**Background**

An overhead hoist vehicle carries 300 mm wafer pods along a cleanroom ceiling. Its gripper hangs on belts with wires inside them. Power and commands come down these wires to the gripper's sensors, motor driver and brake, and signals go back up. We need an interface circuit board that sits under the gripper's cover and joins them. We need 1,000 a year.

**Goals**

- Supply two groups of sensors with 4.8 to 5.2 V, at up to 35 mA and 50 mA. A short in one group must leave the other working.
- Pass the sensor signals up to the belts.
- On command, pull the motor driver's start line low. Losing a sensor supply must not start the motor.
- On command, power the 24 V, 0.2 A brake coil to open the brake. If the command wire breaks, the brake must close.
- Treat commands of 5 V or less as off, and 15 V or more as on.

**Constraints**

- Supply: 24 V ±10%, 1 A in all, with spikes from the long wires.
- Gripper plate: four M3 spacers 7 mm high, on 55 x 50 mm. Measured from the lower left spacer, the plate also has M3 threads at (-18.4, 20.2) and (20.2, -18.4), and an M3 pillar 10 mm high, 5.5 mm across flats, at (31.8, -18.8). These may be used.
- Harnesses: ten existing plugs of the XH family, 2.5 mm pitch: two 2-way, five 3-way, one each of 7, 8 and 9 ways. The fitter reaches them only from above.
- Room: 90 x 90 mm in plan, 26 mm above the plate, harnesses excluded.
- A 50 N push on a plug may bend the board by 1 mm at most. A hand may brush tall parts with about 1 N.
- Air up to 40 °C, shaking of 0.5 g, continuous duty. No semiconductor above 80 °C in normal running.
- Cleanroom air: nothing may shed or give off vapour.

# The design

I start with the heat, because it decides where the largest parts go. The sensors take 35 and 50 mA at 5 V from a supply that can reach 26.4 V. A linear regulator turns the difference into heat. The rest of the board handles signals and 1 A of through current, which is easy by comparison.

**Two supplies that fail separately**

One regulator with a resistor to each sensor group would save a part. But the rail may only sag 0.2 V, so at 50 mA that resistor could be 4 ohm at most. A short through 4 ohm asks for 1.25 A, more than a 1 A regulator gives, and the other group would go down too. So each group gets its own 5 V regulator, U1 and U2, and each regulator gets its own 75 ohm, 0.5 W fusible feed resistor, R6 and R9. A shorted rail then draws at most 26.4 / 75 = 0.35 A. The 1.6 A inlet fuse F1 holds and the other rail keeps running, provided the supply bears the extra load. If the short lasts, the feed resistor burns open.

With 5 mA for the regulator itself, the busier rail draws 55 mA. R9 drops 4.1 V and takes 0.23 W. The regulator is left with 17.3 V x 50 mA + 22.3 V x 5 mA = 0.98 W.

Small switching converters would run cooler. I stay with linear parts because they put no switching noise beside the sensor signals, and the plate can take 1 W.

**Getting the heat to the plate**

In free air a TO-220 package rises about 62 K/W, so the hotter regulator would reach 40 + 61 = 101 °C, over the 80 °C limit. Lying it flat on the board would help little. Standing it up fails on height: the board's top is 8.6 mm above the plate, and 3.6 mm of wide lead plus a 15.3 mm package reaches 27.5 mm, against 26 allowed.

So the regulators lie on the gripper's plate, outside the board's edge, with their tab holes over the two M3 threads. I estimate 20 K/W through the plate, which gives 60 °C. The fully moulded version of the package needs no insulating washer. The leads run 5.1 mm inward, bend up and enter the board from below. Each has a 1.2 mm crank that stops at the mouth of its hole. About 12 mm of lead is used, so a standard 13 mm lead is long enough with the 7 mm spacers. The bodies start 1.1 mm outside the board, so a screwdriver reaches the tabs from above.

The brake transistor Q3 uses the pillar. It is a 100 V, 5 A Darlington in the same kind of package. At 0.2 A and under 1 V it makes 0.2 W, so it needs no cooling; the pillar is there to hold it. The pillar's top is 1.4 mm above the board's top face, so Q3 lies face down on it and its leads bend down into the board.

**Ten plugs reached from above**

Access from above settles top-entry headers. End to end the ten shrouds measure 131.5 mm, so one row cannot fit in 90 mm. Two rows of five would take up to 67 mm. Beside the overhanging packages the board could be about 73 mm long, which leaves less than 2 mm between plugs. I use six columns instead, all keyed to the left. Most columns have 5.3 mm or more between shrouds. The 2-way CN281 beside the 7-way CN280 has only 2.5 mm.

The board is 65 x 60 mm, 5 mm beyond the screws on every side. Its thickness comes from the 50 N push. The 8-way header is near the right edge, between screws 50 mm apart. Taking a strip 30 mm wide as the beam, at 20 GPa, a 1.6 mm board bends 50 x 50³ / (48 x 20,000 x 10.2) = 0.64 mm. A 1.0 mm board would bend four times as much, about 2.6 mm. Because the board does flex, I use leaded parts throughout: chip ceramics can crack on a bending board.

The board is FR4 with two copper layers, tracks mostly on top and a ground pour below. Supply tracks are to be at least 0.8 mm wide for 1 A. The copper isn't in the model yet.

**Capacitors over the regulator pins**

The input capacitors C3 (47 uF) and C4 (33 uF) belong close to the regulators. I stand C3 over U1's pin row and C4 over the end of U2's, on leads cranked sideways to holes within 3.3 mm of the nearest pin. C3 is lifted 3.8 mm, which also clears diode D1 under its edge; C4 is lifted 3 mm.

The price is a tall can on two 0.5 mm wires. A 1 N brush at the top of C3, 14.8 mm up, puts 14.8 / (2 x 0.0123) = 600 MPa into the wires, and they bend. So C3 and C4 each sit in a bed of white silicone that rises up to 1.5 mm up the can's side. At 1,000 a year this is dispensed as a non-slump paste, with no mould. A neutral-cure, low-volatile grade suits the copper and the cleanroom.

**Commands that fail to off**

The run command goes through 4.7 kilohm into Q1's base, with 470 ohm from base to ground. Q1 turns on at about 1.4 mA, or 7 V. The start line's pull-up R1 is fed from the driver's own 24 V, so a dead sensor rail cannot pull the line low.

The release command passes 9.1 kilohm into Q2, with 2.2 kilohm to ground, and Q2 drives Q3. About 2 V is needed at Q2's base, which puts the threshold near 10 V. With the wire broken, the resistors to ground turn both transistors off and the brake closes. D3 absorbs the coil's energy and F2 protects against a shorted coil. D4 clips spikes at the inlet.

**Order of assembly**

The low parts and headers go in first and are wave soldered. The two underside ceramics, C5 and C6, follow by hand, then the four cans. The three TO-220s come next, their leads already bent. A jig copying the gripper's seats holds board and tabs at their true places while the nine leads are soldered on the underside, so screwing down later puts little strain on the joints. The board is washed and tested, and the silicone goes on last. The regulators' solder joints stay bare underneath and can be reflowed.

**Check against the brief**

- Plan: met, 81.4 x 77.6 mm over the packages.
- Height above the plate: met, 23.6 mm at C3.
- Spacers, threads and pillar: met, with board holes on 55 x 50 mm and tab holes at (-18.4, 20.2), (20.2, -18.4) and (31.8, -18.8) from the lower left one.
- Ten plugs from above: met, with two 2-way, five 3-way and one each of 7, 8 and 9-way top-entry headers.
- Sensor signals to the belts: not shown until the tracks are drawn; then each line is to be tested.
- Rails at 4.8 to 5.2 V: a 7805 is rated for just this band at 25 °C, with no margin for warmth, so both are of the 2% grade, 4.9 to 5.1 V at 25 °C; to be tested on each board, and on samples at 40 °C.
- One group shorted, the other working: the separate feeds provide for it; to be tested with the motor running, since the short adds up to 0.35 A to the load on a 1 A supply. At full load that is too much, so either the feeds need a lower current limit or the buyer must confirm that the supply stands it.
- Lost sensor supply and broken release wire: safe by the circuit; to be tested.
- Brake closing when Q3 has failed: missed. A Q3 that fails shorted would hold the brake open, and nothing on this board prevents that. A pod could fall on someone, so a second transistor with its own driver must go in series with the coil; its place, and how a first short is noticed, have to be worked out.
- Commands off at 5 V, on at 15 V: thresholds near 7 and 10 V; to be tested.
- 1 A supply: header contacts carry 3 A and F1 1.6 A; the tracks' heating is to be tested.
- 80 °C: estimated 60 °C with the tabs screwed down; to be tested.
- Continuous duty: the electrolytic capacitors' life has to be worked out from their rated hours.
- 1 mm under 50 N: estimated 0.64 mm near the edge; to be tested there and at the board's centre.
- 1 N brush, 0.5 g shaking and spikes: to be tested. With the sensors unplugged and all tolerances against it, I expect a long spike to bring the regulators' inputs just under their 35 V limit. That is too close for a guess: D4's clamping voltage must be worked out from the spikes' current, a figure to ask the buyer for.
- Cleanroom: flux washed off and low-volatile silicone; shedding and vapour to be tested. A feed resistor burning open would give off vapour, so a sealed fuse has to take over that task.

There are trade-offs I accept. A loose TO-220 bends its leads under a finger, so all three tabs must be screwed down. A lasting short costs a soldered part, and the board is then replaced. The five 3-way plugs are alike and can be swapped by mistake, as can the two 2-way plugs, so the legend prints each header's number beside it, and clip-on wire markers with the same numbers are packed with each board. A swapped sensor could still cost a pod its grip, so a plastic card in the same pack tells the fitter to work every sensor and the brake in turn after each fitting, with the gripper empty, and to check the signals before a pod is lifted. Legend, markers and card aren't in the model yet, and they only warn. This hazard therefore stays open, and the buyer must be asked whether the like plugs can be changed for ones that fit only their own headers.

**One transistor still holds the brake open**

The model that follows has Q3 alone on the coil. Release waits for the second transistor and for the other points left open above.

design.py (build123d, millimetres) builds the pieces and their assembly, and ends with product, the parts list, where each made piece names the folder of its shop programs. Its other words: joins: how the copies of a body hold; order: each copy with the way it comes from, and how far; stands: false if it is held, hung or bolted down; mounted: what a wall, door or bench holds; part_of: the larger machine; in_place: wound, tied or threaded where it sits; yearly: how many are made in a year; spec: the ratings, loads, sizes and flows of such a product.

FILE: design.py
from build123d import *


# Board; places on it count from its lower left corner
BOARD_L, BOARD_W = 65, 60
BOARD_T = 1.6
MOUNT_D, MOUNT_INSET = 3.5, 5  # M3 clearance, on 55 x 50
SPACER_H = 7  # underside over the gripper's plate, from which the regulators' 13 long leads reach through
PILLAR_H = 10  # the gripper's M3 pillar under Q3's tab, 5.5 across flats
TAIL = 1  # clipped leads stand this far out of the board
GRID = 2.54
TOP = SPACER_H + BOARD_T
MOUNTS = [(x, y) for x in (MOUNT_INSET, BOARD_L - MOUNT_INSET) for y in (MOUNT_INSET, BOARD_W - MOUNT_INSET)]

# TO-220F packages, with a hole for M3; a reach runs from the pin row to the body
PACK_W, TAB_HOLE = 10, 3.2
PACK_T, TAB_T, PACK_DRAFT = 4.5, 2.7, 4
LEAD_W, SHOULDER_W = 0.75, 1.4
LEAD_T, LEAD_BEND, LEAD_Z, LEAD_ROOT = 0.5, 0.8, 2.85, 1
REG_L, REG_BODY_L, REG_HOLE_AT, REG_REACH = 15.3, 7.8, 12.3, 6.3
REG_SHOULDER_L, REG_CRANK = 3.6, 1.2  # the crank in a lead stops at the mouth of its hole
REG_KNEE_Z = SPACER_H + 0.1
SWITCH_L, SWITCH_HOLE_AT, SWITCH_REACH, SWITCH_SHOULDER_L = 16.5, 12.7, 6.3, 5.4
SWITCH_BODY_L = 9
MARK_D, MARK_DEPTH, PIT_D, PIT_DEPTH = 1.3, 0.1, 1.2, 0.8  # ejector marks, pits of the frame's holding pins
REG_MARK_SPAN, REG_MARK_INSET = 7.2, 1.6
SWITCH_MARK_SPAN, SWITCH_MARK_AT, SWITCH_PIT_AT, SWITCH_PIT_W = 6.4, 2.4, 15.3, 1

# JST XH top-entry headers for XHP plugs, keyed side to the left
XH_PITCH, XH_SIZES = 2.5, {2: "Two", 3: "Three", 7: "Seven", 8: "Eight", 9: "Nine"}
XH_W, XH_FRONT, XH_END, XH_WALL = 5.75, 2.35, 2.45, 0.8  # the keyed face and the ends count from the posts
XH_SLOT_W, XH_NOTCH_W = 1.5, 1  # slots for the plug's ribs, notches in the end walls
XH_H, XH_FLOOR, XH_NOTCH_DEPTH = 7, 2, 3
POST_W, POST_H, POST_TAIL, POST_POINT = 0.64, 6, 3.4, 0.15

# Radial electrolytic capacitors: diameter, height, lead pitch, lift over the board, crank of the leads
# Cranked leads stand on the mouths of their holes, which sets the lift
OUTPUT_CAN = (4, 7, 1.5, 0.2, 0)
LARGE_CAN = (6.3, 11, 2.5, 3.8, 2.3)  # stands over U1's joints and D1
SMALL_CAN = (5, 11, 2, 3, 1.5)  # stands over U2's joints
SLEEVE_T, CAN_CORNER, BARE_END = 0.15, 0.4, 0.7  # the sleeve leaves this share of each end bare
BEAD_AT, BEAD_R, BEAD_DEPTH = 2.3, 0.6, 0.25  # the crimp round the bung
VENT_W, VENT_DEPTH, VENT_ANGLE = 0.3, 0.15, 55
CAN_LEAD_D = 0.5

# Silicone beds: outlines about the cans' axes
BED_GRIP = 1.5  # the silicone rises this far up a can
BED_SLUMP = [(0, 1), (0.55, 0.94), (1, 0.76)]  # share of the height, size of the outline there
LARGE_BED = [(-4.6, 0.2), (-4.2, -2.7), (-2.1, -4.9), (0.4, -5.6), (2.2, -4.4), (3.8, -2.5), (4.2, 0.3), (2.6, 3.2), (-1, 4.4), (-3.5, 3.1)]
SMALL_BED = [(-4.2, -1.2), (-2.8, -3.9), (-0.8, -5), (1.7, -4.4), (3.7, -3.1), (4.2, -0.4), (3, 2.2), (0, 3.2), (-3.3, 1.7)]
DIODE_D, DIODE_L, DIODE_Z, DIODE_LEAD_D = 2.7, 5.2, 1.65, 0.8  # D1, onto which the large bed flows
JOINT_D, JOINT_H = 1.6, 1.2  # solder joints under the beds


def row(count, pitch, y=0):
    return [((k - (count - 1) / 2) * pitch, y) for k in range(count)]


# Hole patterns: drill, and the places from pin 1 onward
PATTERNS = {
    **{f"XH{n}": (1.0, row(n, XH_PITCH)) for n in XH_SIZES},
    "TO-220": (1.2, row(3, GRID)),
    "TO-92": (0.8, [(-GRID, 0), (0, GRID), (GRID, 0)]),
    "resistor": (0.7, row(2, 4 * GRID)),
    "DO-41": (1.1, row(2, 4 * GRID)),
    "upright resistor": (0.9, row(2, GRID)),
    "upright DO-34": (0.7, row(2, GRID)),
    "TE5 fuse": (0.9, row(2, 2 * GRID)),
    "ceramic": (0.8, row(2, 2.5)),
    "output can": (0.7, row(2, OUTPUT_CAN[2])),
    "large can": (0.8, row(2, LARGE_CAN[2], LARGE_CAN[4])),
    "small can": (0.8, row(2, SMALL_CAN[2], SMALL_CAN[4])),
}

# Parts: pattern, x, y, angle
LEFT_X, SENSOR_X1, SENSOR_X2 = 13.4, 24.9, 36.3
SENSOR_Y, SENSOR_STEP = 31.7, 16.4
POWER_INSET, REG_AT = 5.2, 25.2  # pin rows from the edge; each regulator's place along its edge
UPPER_PAIR, LOWER_PAIR = (41.8, 47.6), (30.5, 18)  # resistors side by side
FEED_PAIR, FEED_STEP = (23.6, 23.4), 3.4  # the regulators' feed resistors
PARTS = {
    "CN280": ("XH7", LEFT_X, 40.5, 90),
    "CN281": ("XH2", 5.1, 38.8, 90),
    "CN282": ("XH2", LEFT_X, 18.5, 90),
    "CN283": ("XH3", SENSOR_X1, SENSOR_Y - SENSOR_STEP, 90),
    "CN284": ("XH3", SENSOR_X1, SENSOR_Y, 90),
    "CN285": ("XH3", SENSOR_X1, SENSOR_Y + SENSOR_STEP, 90),
    "CN286": ("XH9", 47.8, 27.8, 90),
    "CN287": ("XH8", 58.9, 26.5, 90),
    "CN288": ("XH3", SENSOR_X2, SENSOR_Y, 90),
    "CN289": ("XH3", SENSOR_X2, SENSOR_Y + SENSOR_STEP, 90),
    "U1": ("TO-220", POWER_INSET, REG_AT, 90),
    "U2": ("TO-220", REG_AT, POWER_INSET, 180),
    "Q1": ("TO-92", 50, 47, 90),
    "Q2": ("TO-92", 37.75, 20.35, 0),
    "Q3": ("TO-220", 36.8, POWER_INSET, 0),
    "R1": ("resistor", *UPPER_PAIR, 90),
    "R2": ("resistor", 53.2, 33, 90),
    "R3": ("resistor", UPPER_PAIR[0] + GRID, UPPER_PAIR[1], 90),
    "R4": ("resistor", *LOWER_PAIR, 90),
    "R5": ("resistor", LOWER_PAIR[0] + GRID, LOWER_PAIR[1], 90),
    "R6": ("upright resistor", *FEED_PAIR, 270),
    "R7": ("resistor", 47.5, 12.3, 0),
    "R8": ("resistor", 8.3, 10.9, 0),
    "R9": ("upright resistor", FEED_PAIR[0] + FEED_STEP, FEED_PAIR[1], 270),
    "D1": ("DO-41", 8.5, 25.4, 90),
    "D2": ("DO-41", 20.3, 10.3, 270),
    "D3": ("DO-41", 43, 24.9, 270),  # the brake coil's suppressor
    "D4": ("DO-41", 19.6, 27.9, 90),  # inlet suppressor
    "D5": ("upright DO-34", 37.75, 25.1, 180),  # the start line's zener
    "F1": ("TE5 fuse", 31.1, 28.6, 270),  # inlet fuse
    "F2": ("TE5 fuse", 39.3, 16, 0),  # brake fuse
    "C1": ("output can", 4.2, 32.3, 180),
    "C2": ("output can", 16.4, 8.9, 270),
    "C3": ("large can", 5.1, 24.6, 90),
    "C4": ("small can", 28.1, 6.6, 0),
    "C5": ("ceramic", POWER_INSET, 19, 270),  # on the underside
    "C6": ("ceramic", 30.4, POWER_INSET, 90),  # on the underside
}
HEADERS = {n: [ref for ref, (pattern, *_) in PARTS.items() if pattern == f"XH{n}"] for n in XH_SIZES}


def place(ref):
    _, x, y, angle = PARTS[ref]
    return Location((x, y), angle)


def holes(ref):
    return [place(ref) * Pos(*pin) for pin in PATTERNS[PARTS[ref][0]][1]]


def make_board():
    with BuildPart() as board:
        Box(BOARD_L, BOARD_W, BOARD_T, align=Align.MIN)
        with Locations(*MOUNTS):
            Hole(MOUNT_D / 2)
        for ref, (pattern, *_) in PARTS.items():
            with Locations(*holes(ref)):
                Hole(PATTERNS[pattern][0] / 2)
    return board.part


def header(ways):
    """The shroud stands on z = 0, with its posts along x and its keyed wall toward +y."""
    span = (ways - 1) * XH_PITCH
    length = span + 2 * XH_END
    behind = (Align.CENTER, Align.MAX, Align.MIN)
    with BuildPart() as shroud:
        with Locations((0, XH_FRONT)):
            Box(length, XH_W, XH_H, align=behind)
        with Locations((0, XH_FRONT - XH_WALL, XH_FLOOR)):
            Box(length - 2 * XH_WALL, XH_W - 2 * XH_WALL, XH_H, align=behind, mode=Mode.SUBTRACT)
        with Locations((0, XH_FRONT - XH_WALL, XH_H - XH_NOTCH_DEPTH)):
            Box(length, XH_NOTCH_W, XH_H, align=behind, mode=Mode.SUBTRACT)
        with Locations((0, XH_FRONT, XH_FLOOR)):
            with Locations(*row(2, span)):
                Box(XH_SLOT_W, XH_FRONT, XH_H, align=behind, mode=Mode.SUBTRACT)
            if ways == 2:  # its two slots are one
                Box(span, XH_FRONT, XH_H, align=behind, mode=Mode.SUBTRACT)
        with Locations(*row(ways, XH_PITCH)):
            add(make_header_post(), mode=Mode.SUBTRACT)
    return shroud.part


def make_header_post():
    with BuildPart() as post:
        with BuildSketch(Plane.XY.offset(-POST_TAIL)):
            Rectangle(POST_W, POST_W)
        extrude(amount=POST_TAIL + POST_H)
        chamfer(post.edges().filter_by(Plane.XY), POST_POINT)
    return post.part


def make_two_way_header():
    return header(2)


def make_three_way_header():
    return header(3)


def make_seven_way_header():
    return header(7)


def make_eight_way_header():
    return header(8)


def make_nine_way_header():
    return header(9)


def bent_lead(reach, shoulder_l, tip_z, *bends):
    """From its tip at y = 0 through the bends (y, z) to the package at y = reach."""
    with BuildPart() as lead:
        with BuildLine(Plane.YZ):
            FilletPolyline((0, tip_z), *bends, (reach, LEAD_Z), radius=LEAD_BEND)
        with BuildSketch(Plane.XY.offset(tip_z)):
            Rectangle(LEAD_W, LEAD_T)
        sweep()
        with Locations((0, reach - shoulder_l, LEAD_Z)):
            Box(SHOULDER_W, shoulder_l + LEAD_ROOT, LEAD_T, align=(Align.CENTER, Align.MIN, Align.CENTER))
    return lead.part


def package(length, body_l, hole_at, reach, lead):
    """Its back lies on z = 0 and its tab points to +y."""
    with BuildPart() as pack:
        for long, high in ((length, TAB_T), (body_l, PACK_T)):
            with BuildSketch(), Locations((0, reach + long / 2)):
                Rectangle(PACK_W, long)
            extrude(amount=high, taper=PACK_DRAFT)
        with Locations((0, reach + hole_at)):
            Hole(TAB_HOLE / 2)
        with Locations(*row(3, GRID)):
            add(lead, mode=Mode.SUBTRACT)
    return pack.part


def make_regulator_lead():
    bends = (0, REG_KNEE_Z), (REG_CRANK, REG_KNEE_Z - REG_CRANK), (REG_CRANK, LEAD_Z)
    return bent_lead(REG_REACH, REG_SHOULDER_L, TOP + TAIL, *bends)


def make_regulator():
    with BuildPart() as regulator:
        add(package(REG_L, REG_BODY_L, REG_HOLE_AT, REG_REACH, make_regulator_lead()))
        step, end = REG_REACH + REG_BODY_L, REG_REACH + REG_L
        with Locations(*row(2, REG_MARK_SPAN)):
            with Locations((0, step + REG_MARK_INSET, TAB_T)):
                Hole(PIT_D / 2, PIT_DEPTH)
            with Locations((0, step - REG_MARK_INSET, PACK_T), (0, end - REG_MARK_INSET, TAB_T)):
                Hole(MARK_D / 2, MARK_DEPTH)
    return regulator.part


def make_transistor_lead():
    return bent_lead(SWITCH_REACH, SWITCH_SHOULDER_L, PILLAR_H + TAB_T - SPACER_H + TAIL, (0, LEAD_Z))


def make_power_transistor():
    with BuildPart() as transistor:
        add(package(SWITCH_L, SWITCH_BODY_L, SWITCH_HOLE_AT, SWITCH_REACH, make_transistor_lead()))
        with Locations(*row(2, SWITCH_MARK_SPAN)):
            with Locations((0, SWITCH_REACH + SWITCH_MARK_AT)):
                Hole(MARK_D / 2, MARK_DEPTH)
            with Locations((0, SWITCH_REACH + SWITCH_PIT_AT)):
                Box(SWITCH_PIT_W, SWITCH_PIT_W, 2 * PIT_DEPTH, mode=Mode.SUBTRACT)
    return transistor.part


def can(size, skin=0):
    """A beaded can over the board's top face at z = 0; skin makes it larger all round."""
    d, high, _, lift, _ = size
    with BuildPart() as body:
        with BuildSketch(Plane.XY.offset(lift - skin)):
            Circle(d / 2 + skin)
        extrude(amount=high + 2 * skin)
        fillet(body.edges().filter_by(GeomType.CIRCLE), CAN_CORNER + skin)
        with Locations((0, 0, lift + BEAD_AT)):
            Torus(d / 2 + BEAD_R - BEAD_DEPTH, BEAD_R - skin, mode=Mode.SUBTRACT)
    return body.part


def capacitor(size):
    _, _, pitch, lift, crank = size
    root, tip = (0, lift), (crank, -BOARD_T - TAIL)
    with BuildPart() as lead:
        with BuildLine(Plane.YZ):
            if crank:
                FilletPolyline(root, (0, crank), (crank, 0), tip, radius=LEAD_BEND)
            else:
                Line(root, tip)
        with BuildSketch(Plane.XY.offset(lift)):
            Circle(CAN_LEAD_D / 2)
        sweep()
    with BuildPart() as whole:
        add(can(size))
        with Locations(*row(2, pitch)):
            add(lead.part)
    return whole.part


def sleeve(size):
    with BuildPart() as film:
        add(can(size, SLEEVE_T))
        add(can(size), mode=Mode.SUBTRACT)
        Hole(BARE_END * size[0] / 2, size[1] + size[3] + SLEEVE_T)
    return film.part


def make_output_capacitor():
    return capacitor(OUTPUT_CAN)


def make_small_capacitor():
    return capacitor(SMALL_CAN)


def make_large_capacitor():
    d, high, _, lift, _ = LARGE_CAN
    with BuildPart() as vented:
        add(capacitor(LARGE_CAN))
        with BuildSketch(Plane.XY.offset(lift + high)), PolarLocations(0, 3, VENT_ANGLE, 270):  # vent scores
            Rectangle(BARE_END * d / 2, VENT_W, align=(Align.MIN, Align.CENTER))
        extrude(amount=-VENT_DEPTH, mode=Mode.SUBTRACT)
    return vented.part


def make_output_sleeve():
    return sleeve(OUTPUT_CAN)


def make_small_sleeve():
    return sleeve(SMALL_CAN)


def make_large_sleeve():
    return sleeve(LARGE_CAN)


def bed(outline, size, ref, regulator, ceramic):
    """Silicone round the foot of a can and over the lead tips of its regulator and ceramic capacitor."""
    from_can = place(ref).inverse()
    with BuildPart() as silicone:
        for rise, spread in BED_SLUMP:
            with BuildSketch(Plane.XY.offset(rise * (size[3] + BED_GRIP)).rotated((0, 0, -PARTS[ref][3]))):
                with BuildLine():
                    Spline([(spread * x, spread * y) for x, y in outline], periodic=True)
                make_face()
        loft()
        add(can(size, SLEEVE_T), mode=Mode.SUBTRACT)
        add(capacitor(size), mode=Mode.SUBTRACT)
        with Locations(*[from_can * hole for hole in holes(regulator)]):
            Box(LEAD_W, LEAD_T, 2 * TAIL, mode=Mode.SUBTRACT)
        with Locations(*[from_can * hole for hole in holes(ceramic)]):
            Cylinder(JOINT_D / 2, 2 * JOINT_H, mode=Mode.SUBTRACT)
    return silicone.part


def make_large_silicone_bed():
    with BuildPart() as silicone:
        add(bed(LARGE_BED, LARGE_CAN, "C3", "U1", "C5"))
        with Locations(place("C3").inverse() * place("D1") * Location((0, 0, DIODE_Z), (0, 90, 0))):
            Cylinder(DIODE_D / 2, DIODE_L, mode=Mode.SUBTRACT)
            Cylinder(DIODE_LEAD_D / 2, 4 * GRID, mode=Mode.SUBTRACT)
    return silicone.part


def make_small_silicone_bed():
    return bed(SMALL_BED, SMALL_CAN, "C4", "U2", "C6")


if __name__ == "__main__":
    on_top = Pos(0, 0, TOP)
    face_down = Location((0, 0, PILLAR_H + TAB_T), (180, 0, 0))
    assembly = Compound(children=[
        Location((0, 0, SPACER_H)) * make_board(),  # Board-1
        *[on_top * place(ref) * make_two_way_header() for ref in HEADERS[2]],  # Two way header
        *[on_top * place(ref) * make_three_way_header() for ref in HEADERS[3]],  # Three way header
        on_top * place("CN280") * make_seven_way_header(),  # Seven way header-1
        on_top * place("CN287") * make_eight_way_header(),  # Eight way header-1
        on_top * place("CN286") * make_nine_way_header(),  # Nine way header-1
        *[on_top * hole * make_header_post() for refs in HEADERS.values() for ref in refs for hole in holes(ref)],  # Header post
        *[place(ref) * make_regulator() for ref in ("U1", "U2")],  # Regulator
        *[hole * make_regulator_lead() for hole in holes("U1") + holes("U2")],  # Regulator lead
        place("Q3") * face_down * make_power_transistor(),  # Power transistor-1
        *[hole * face_down * make_transistor_lead() for hole in holes("Q3")],  # Transistor lead
        *[on_top * place(ref) * make_output_capacitor() for ref in ("C1", "C2")],  # Output capacitor
        *[on_top * place(ref) * make_output_sleeve() for ref in ("C1", "C2")],  # Output sleeve
        on_top * place("C3") * make_large_capacitor(),  # Large capacitor-1
        on_top * place("C3") * make_large_sleeve(),  # Large sleeve-1
        on_top * place("C3") * make_large_silicone_bed(),  # Large silicone bed-1
        on_top * place("C4") * make_small_capacitor(),  # Small capacitor-1
        on_top * place("C4") * make_small_sleeve(),  # Small sleeve-1
        on_top * place("C4") * make_small_silicone_bed(),  # Small silicone bed-1
    ])

HEADER = "JST XH top-entry header, 2.5 pitch, 3 A"
REGULATOR = "7805 regulator 5 V 1 A, 2% grade, TO-220F, leads formed"
TRANSISTOR = "TIP122FP NPN Darlington transistor 100 V 5 A, TO-220F, leads formed"
OUTPUT_CAP = "radial electrolytic capacitor 10 uF 16 V, 4 x 7"
LARGE_CAP = "radial electrolytic capacitor 47 uF 50 V, 6.3 x 11"
SMALL_CAP = "radial electrolytic capacitor 33 uF 50 V, 5 x 11"
EPOXY = {"material": "epoxy moulding compound", "finish": "#33322f plastic", "grams": 1.6}  # frame and die are inside
TINNED = {"material": "copper", "finish": "tin"}  # the package's own copper-alloy leads, sold straight and bent in a jig
NYLON = {"material": "PA6", "finish": "#efe6cf plastic"}
FILM = {"material": "PET", "finish": "black plastic"}
SILICONE = {"material": "silicone", "finish": "#f6f4ec plastic"}  # white RTV adhesive, which cures to a rubber
REG_LEADS = [f"Regulator lead-{k}" for k in range(1, 7)]
SWITCH_LEADS = [f"Transistor lead-{k}" for k in range(1, 4)]
SHROUDS = {f"{XH_SIZES[n]} way header-{k + 1}": n for n, refs in HEADERS.items() for k in range(len(refs))}
POSTS = {f"Header post-{k}": shroud for k, shroud in enumerate((s for s, n in SHROUDS.items() for _ in range(n)), 1)}
TABS = ["Regulator-1", "Regulator-2", "Power transistor-1"]
CANS = ["Output capacitor-1", "Output capacitor-2", "Large capacitor-1", "Small capacitor-1"]
FROM_ABOVE, FROM_BELOW = {"from": [0, 0, 1], "travel": 20}, {"from": [0, 0, -1], "travel": 15}

product = {
    "name": "Overhead hoist gripper interface board",
    "yearly": 1000,
    "pieces": {
        "Board": {"folder": "board", "material": "FR4", "finish": "green plastic"},
        "Large silicone bed": {"folder": "large_silicone_bed", **SILICONE},
        "Small silicone bed": {"folder": "small_silicone_bed", **SILICONE},
        **{f"{word} way header": {"bought": HEADER, **NYLON} for word in XH_SIZES.values()},
        "Header post": {"bought": HEADER, "material": "brass C260", "finish": "tin"},
        "Regulator": {"bought": REGULATOR, **EPOXY},
        "Regulator lead": {"bought": REGULATOR, **TINNED},
        "Power transistor": {"bought": TRANSISTOR, **EPOXY},
        "Transistor lead": {"bought": TRANSISTOR, **TINNED},
        # Each can is one solid with its rubber bung and two tinned leads, which are insulated from each other
        "Output capacitor": {"bought": OUTPUT_CAP, "finish": "aluminium", "grams": 0.2},
        "Output sleeve": {"bought": OUTPUT_CAP, **FILM},
        "Large capacitor": {"bought": LARGE_CAP, "finish": "aluminium", "grams": 0.6},
        "Large sleeve": {"bought": LARGE_CAP, **FILM},
        "Small capacitor": {"bought": SMALL_CAP, "finish": "aluminium", "grams": 0.4},
        "Small sleeve": {"bought": SMALL_CAP, **FILM},
    },
    "joins": [
        *[[copy, "Board-1", "solder"] for copy in [*POSTS, *REG_LEADS, *SWITCH_LEADS, *CANS]],  # leads only; no fillets
        # The silicone is itself the glue
        *[[f"{size} silicone bed-1", copy, "glue"] for size in ("Large", "Small") for copy in ("Board-1", f"{size} sleeve-1")],
    ],
    "order": [
        {"put": ["Board-1"]},  # with its resistors, diodes, fuses and small transistors; C5 and C6 follow the wave, by hand
        *[{"put": [shroud, *[post for post in POSTS if POSTS[post] == shroud]], **FROM_ABOVE} for shroud in SHROUDS],
        # The cans are soldered and clipped before the regulators' leads stand beside their joints
        {"put": ["Output capacitor-1", "Output sleeve-1"], **FROM_ABOVE},
        {"put": ["Output capacitor-2", "Output sleeve-2"], **FROM_ABOVE},
        {"put": ["Large capacitor-1", "Large sleeve-1"], **FROM_ABOVE},
        {"put": ["Small capacitor-1", "Small sleeve-1"], **FROM_ABOVE},
        # The three TO-220s, formed and cropped, are clamped in an open jig that copies the gripper's seats: it pins the four
        # screw holes and the three tab holes, and sets their heights. They are soldered on the underside, which stays bare.
        {"put": ["Regulator-1", *REG_LEADS[:3]], **FROM_BELOW},
        {"put": ["Regulator-2", *REG_LEADS[3:]], **FROM_BELOW},
        {"put": ["Power transistor-1", *SWITCH_LEADS], **FROM_ABOVE},
        {"put": ["Large silicone bed-1", "Small silicone bed-1"], "in_place": "poured"},  # dispensed as a non-slump paste
    ],
    "stands": False,
    # The gripper's M3 screws hold the board on four spacers, the regulators on its plate and Q3 on a pillar
    "mounted": ["Board-1", *TABS],
    "part_of": "gripper of an overhead hoist for 300 mm wafer pods",
    "spec": {
        "size": [81.5, 78, None], "grams": 25, "ambient": 40, "range_c": [15, 40],
        "g2_per_hz": 0.01,  # it rides on an indoor rail vehicle; test level for 0.5 g in service
        "volts": 24, "watts": 3.3,  # board and 5 V loads at 26.4 V; 20 W more pass through to the motor driver and brake
        "mates": [["Board-1", "holes 55x50"], *[[tab, "TO-220F tab"] for tab in TABS],
                  *[[shroud, f"XH header {n} pins"] for shroud, n in SHROUDS.items()]],
    },
}
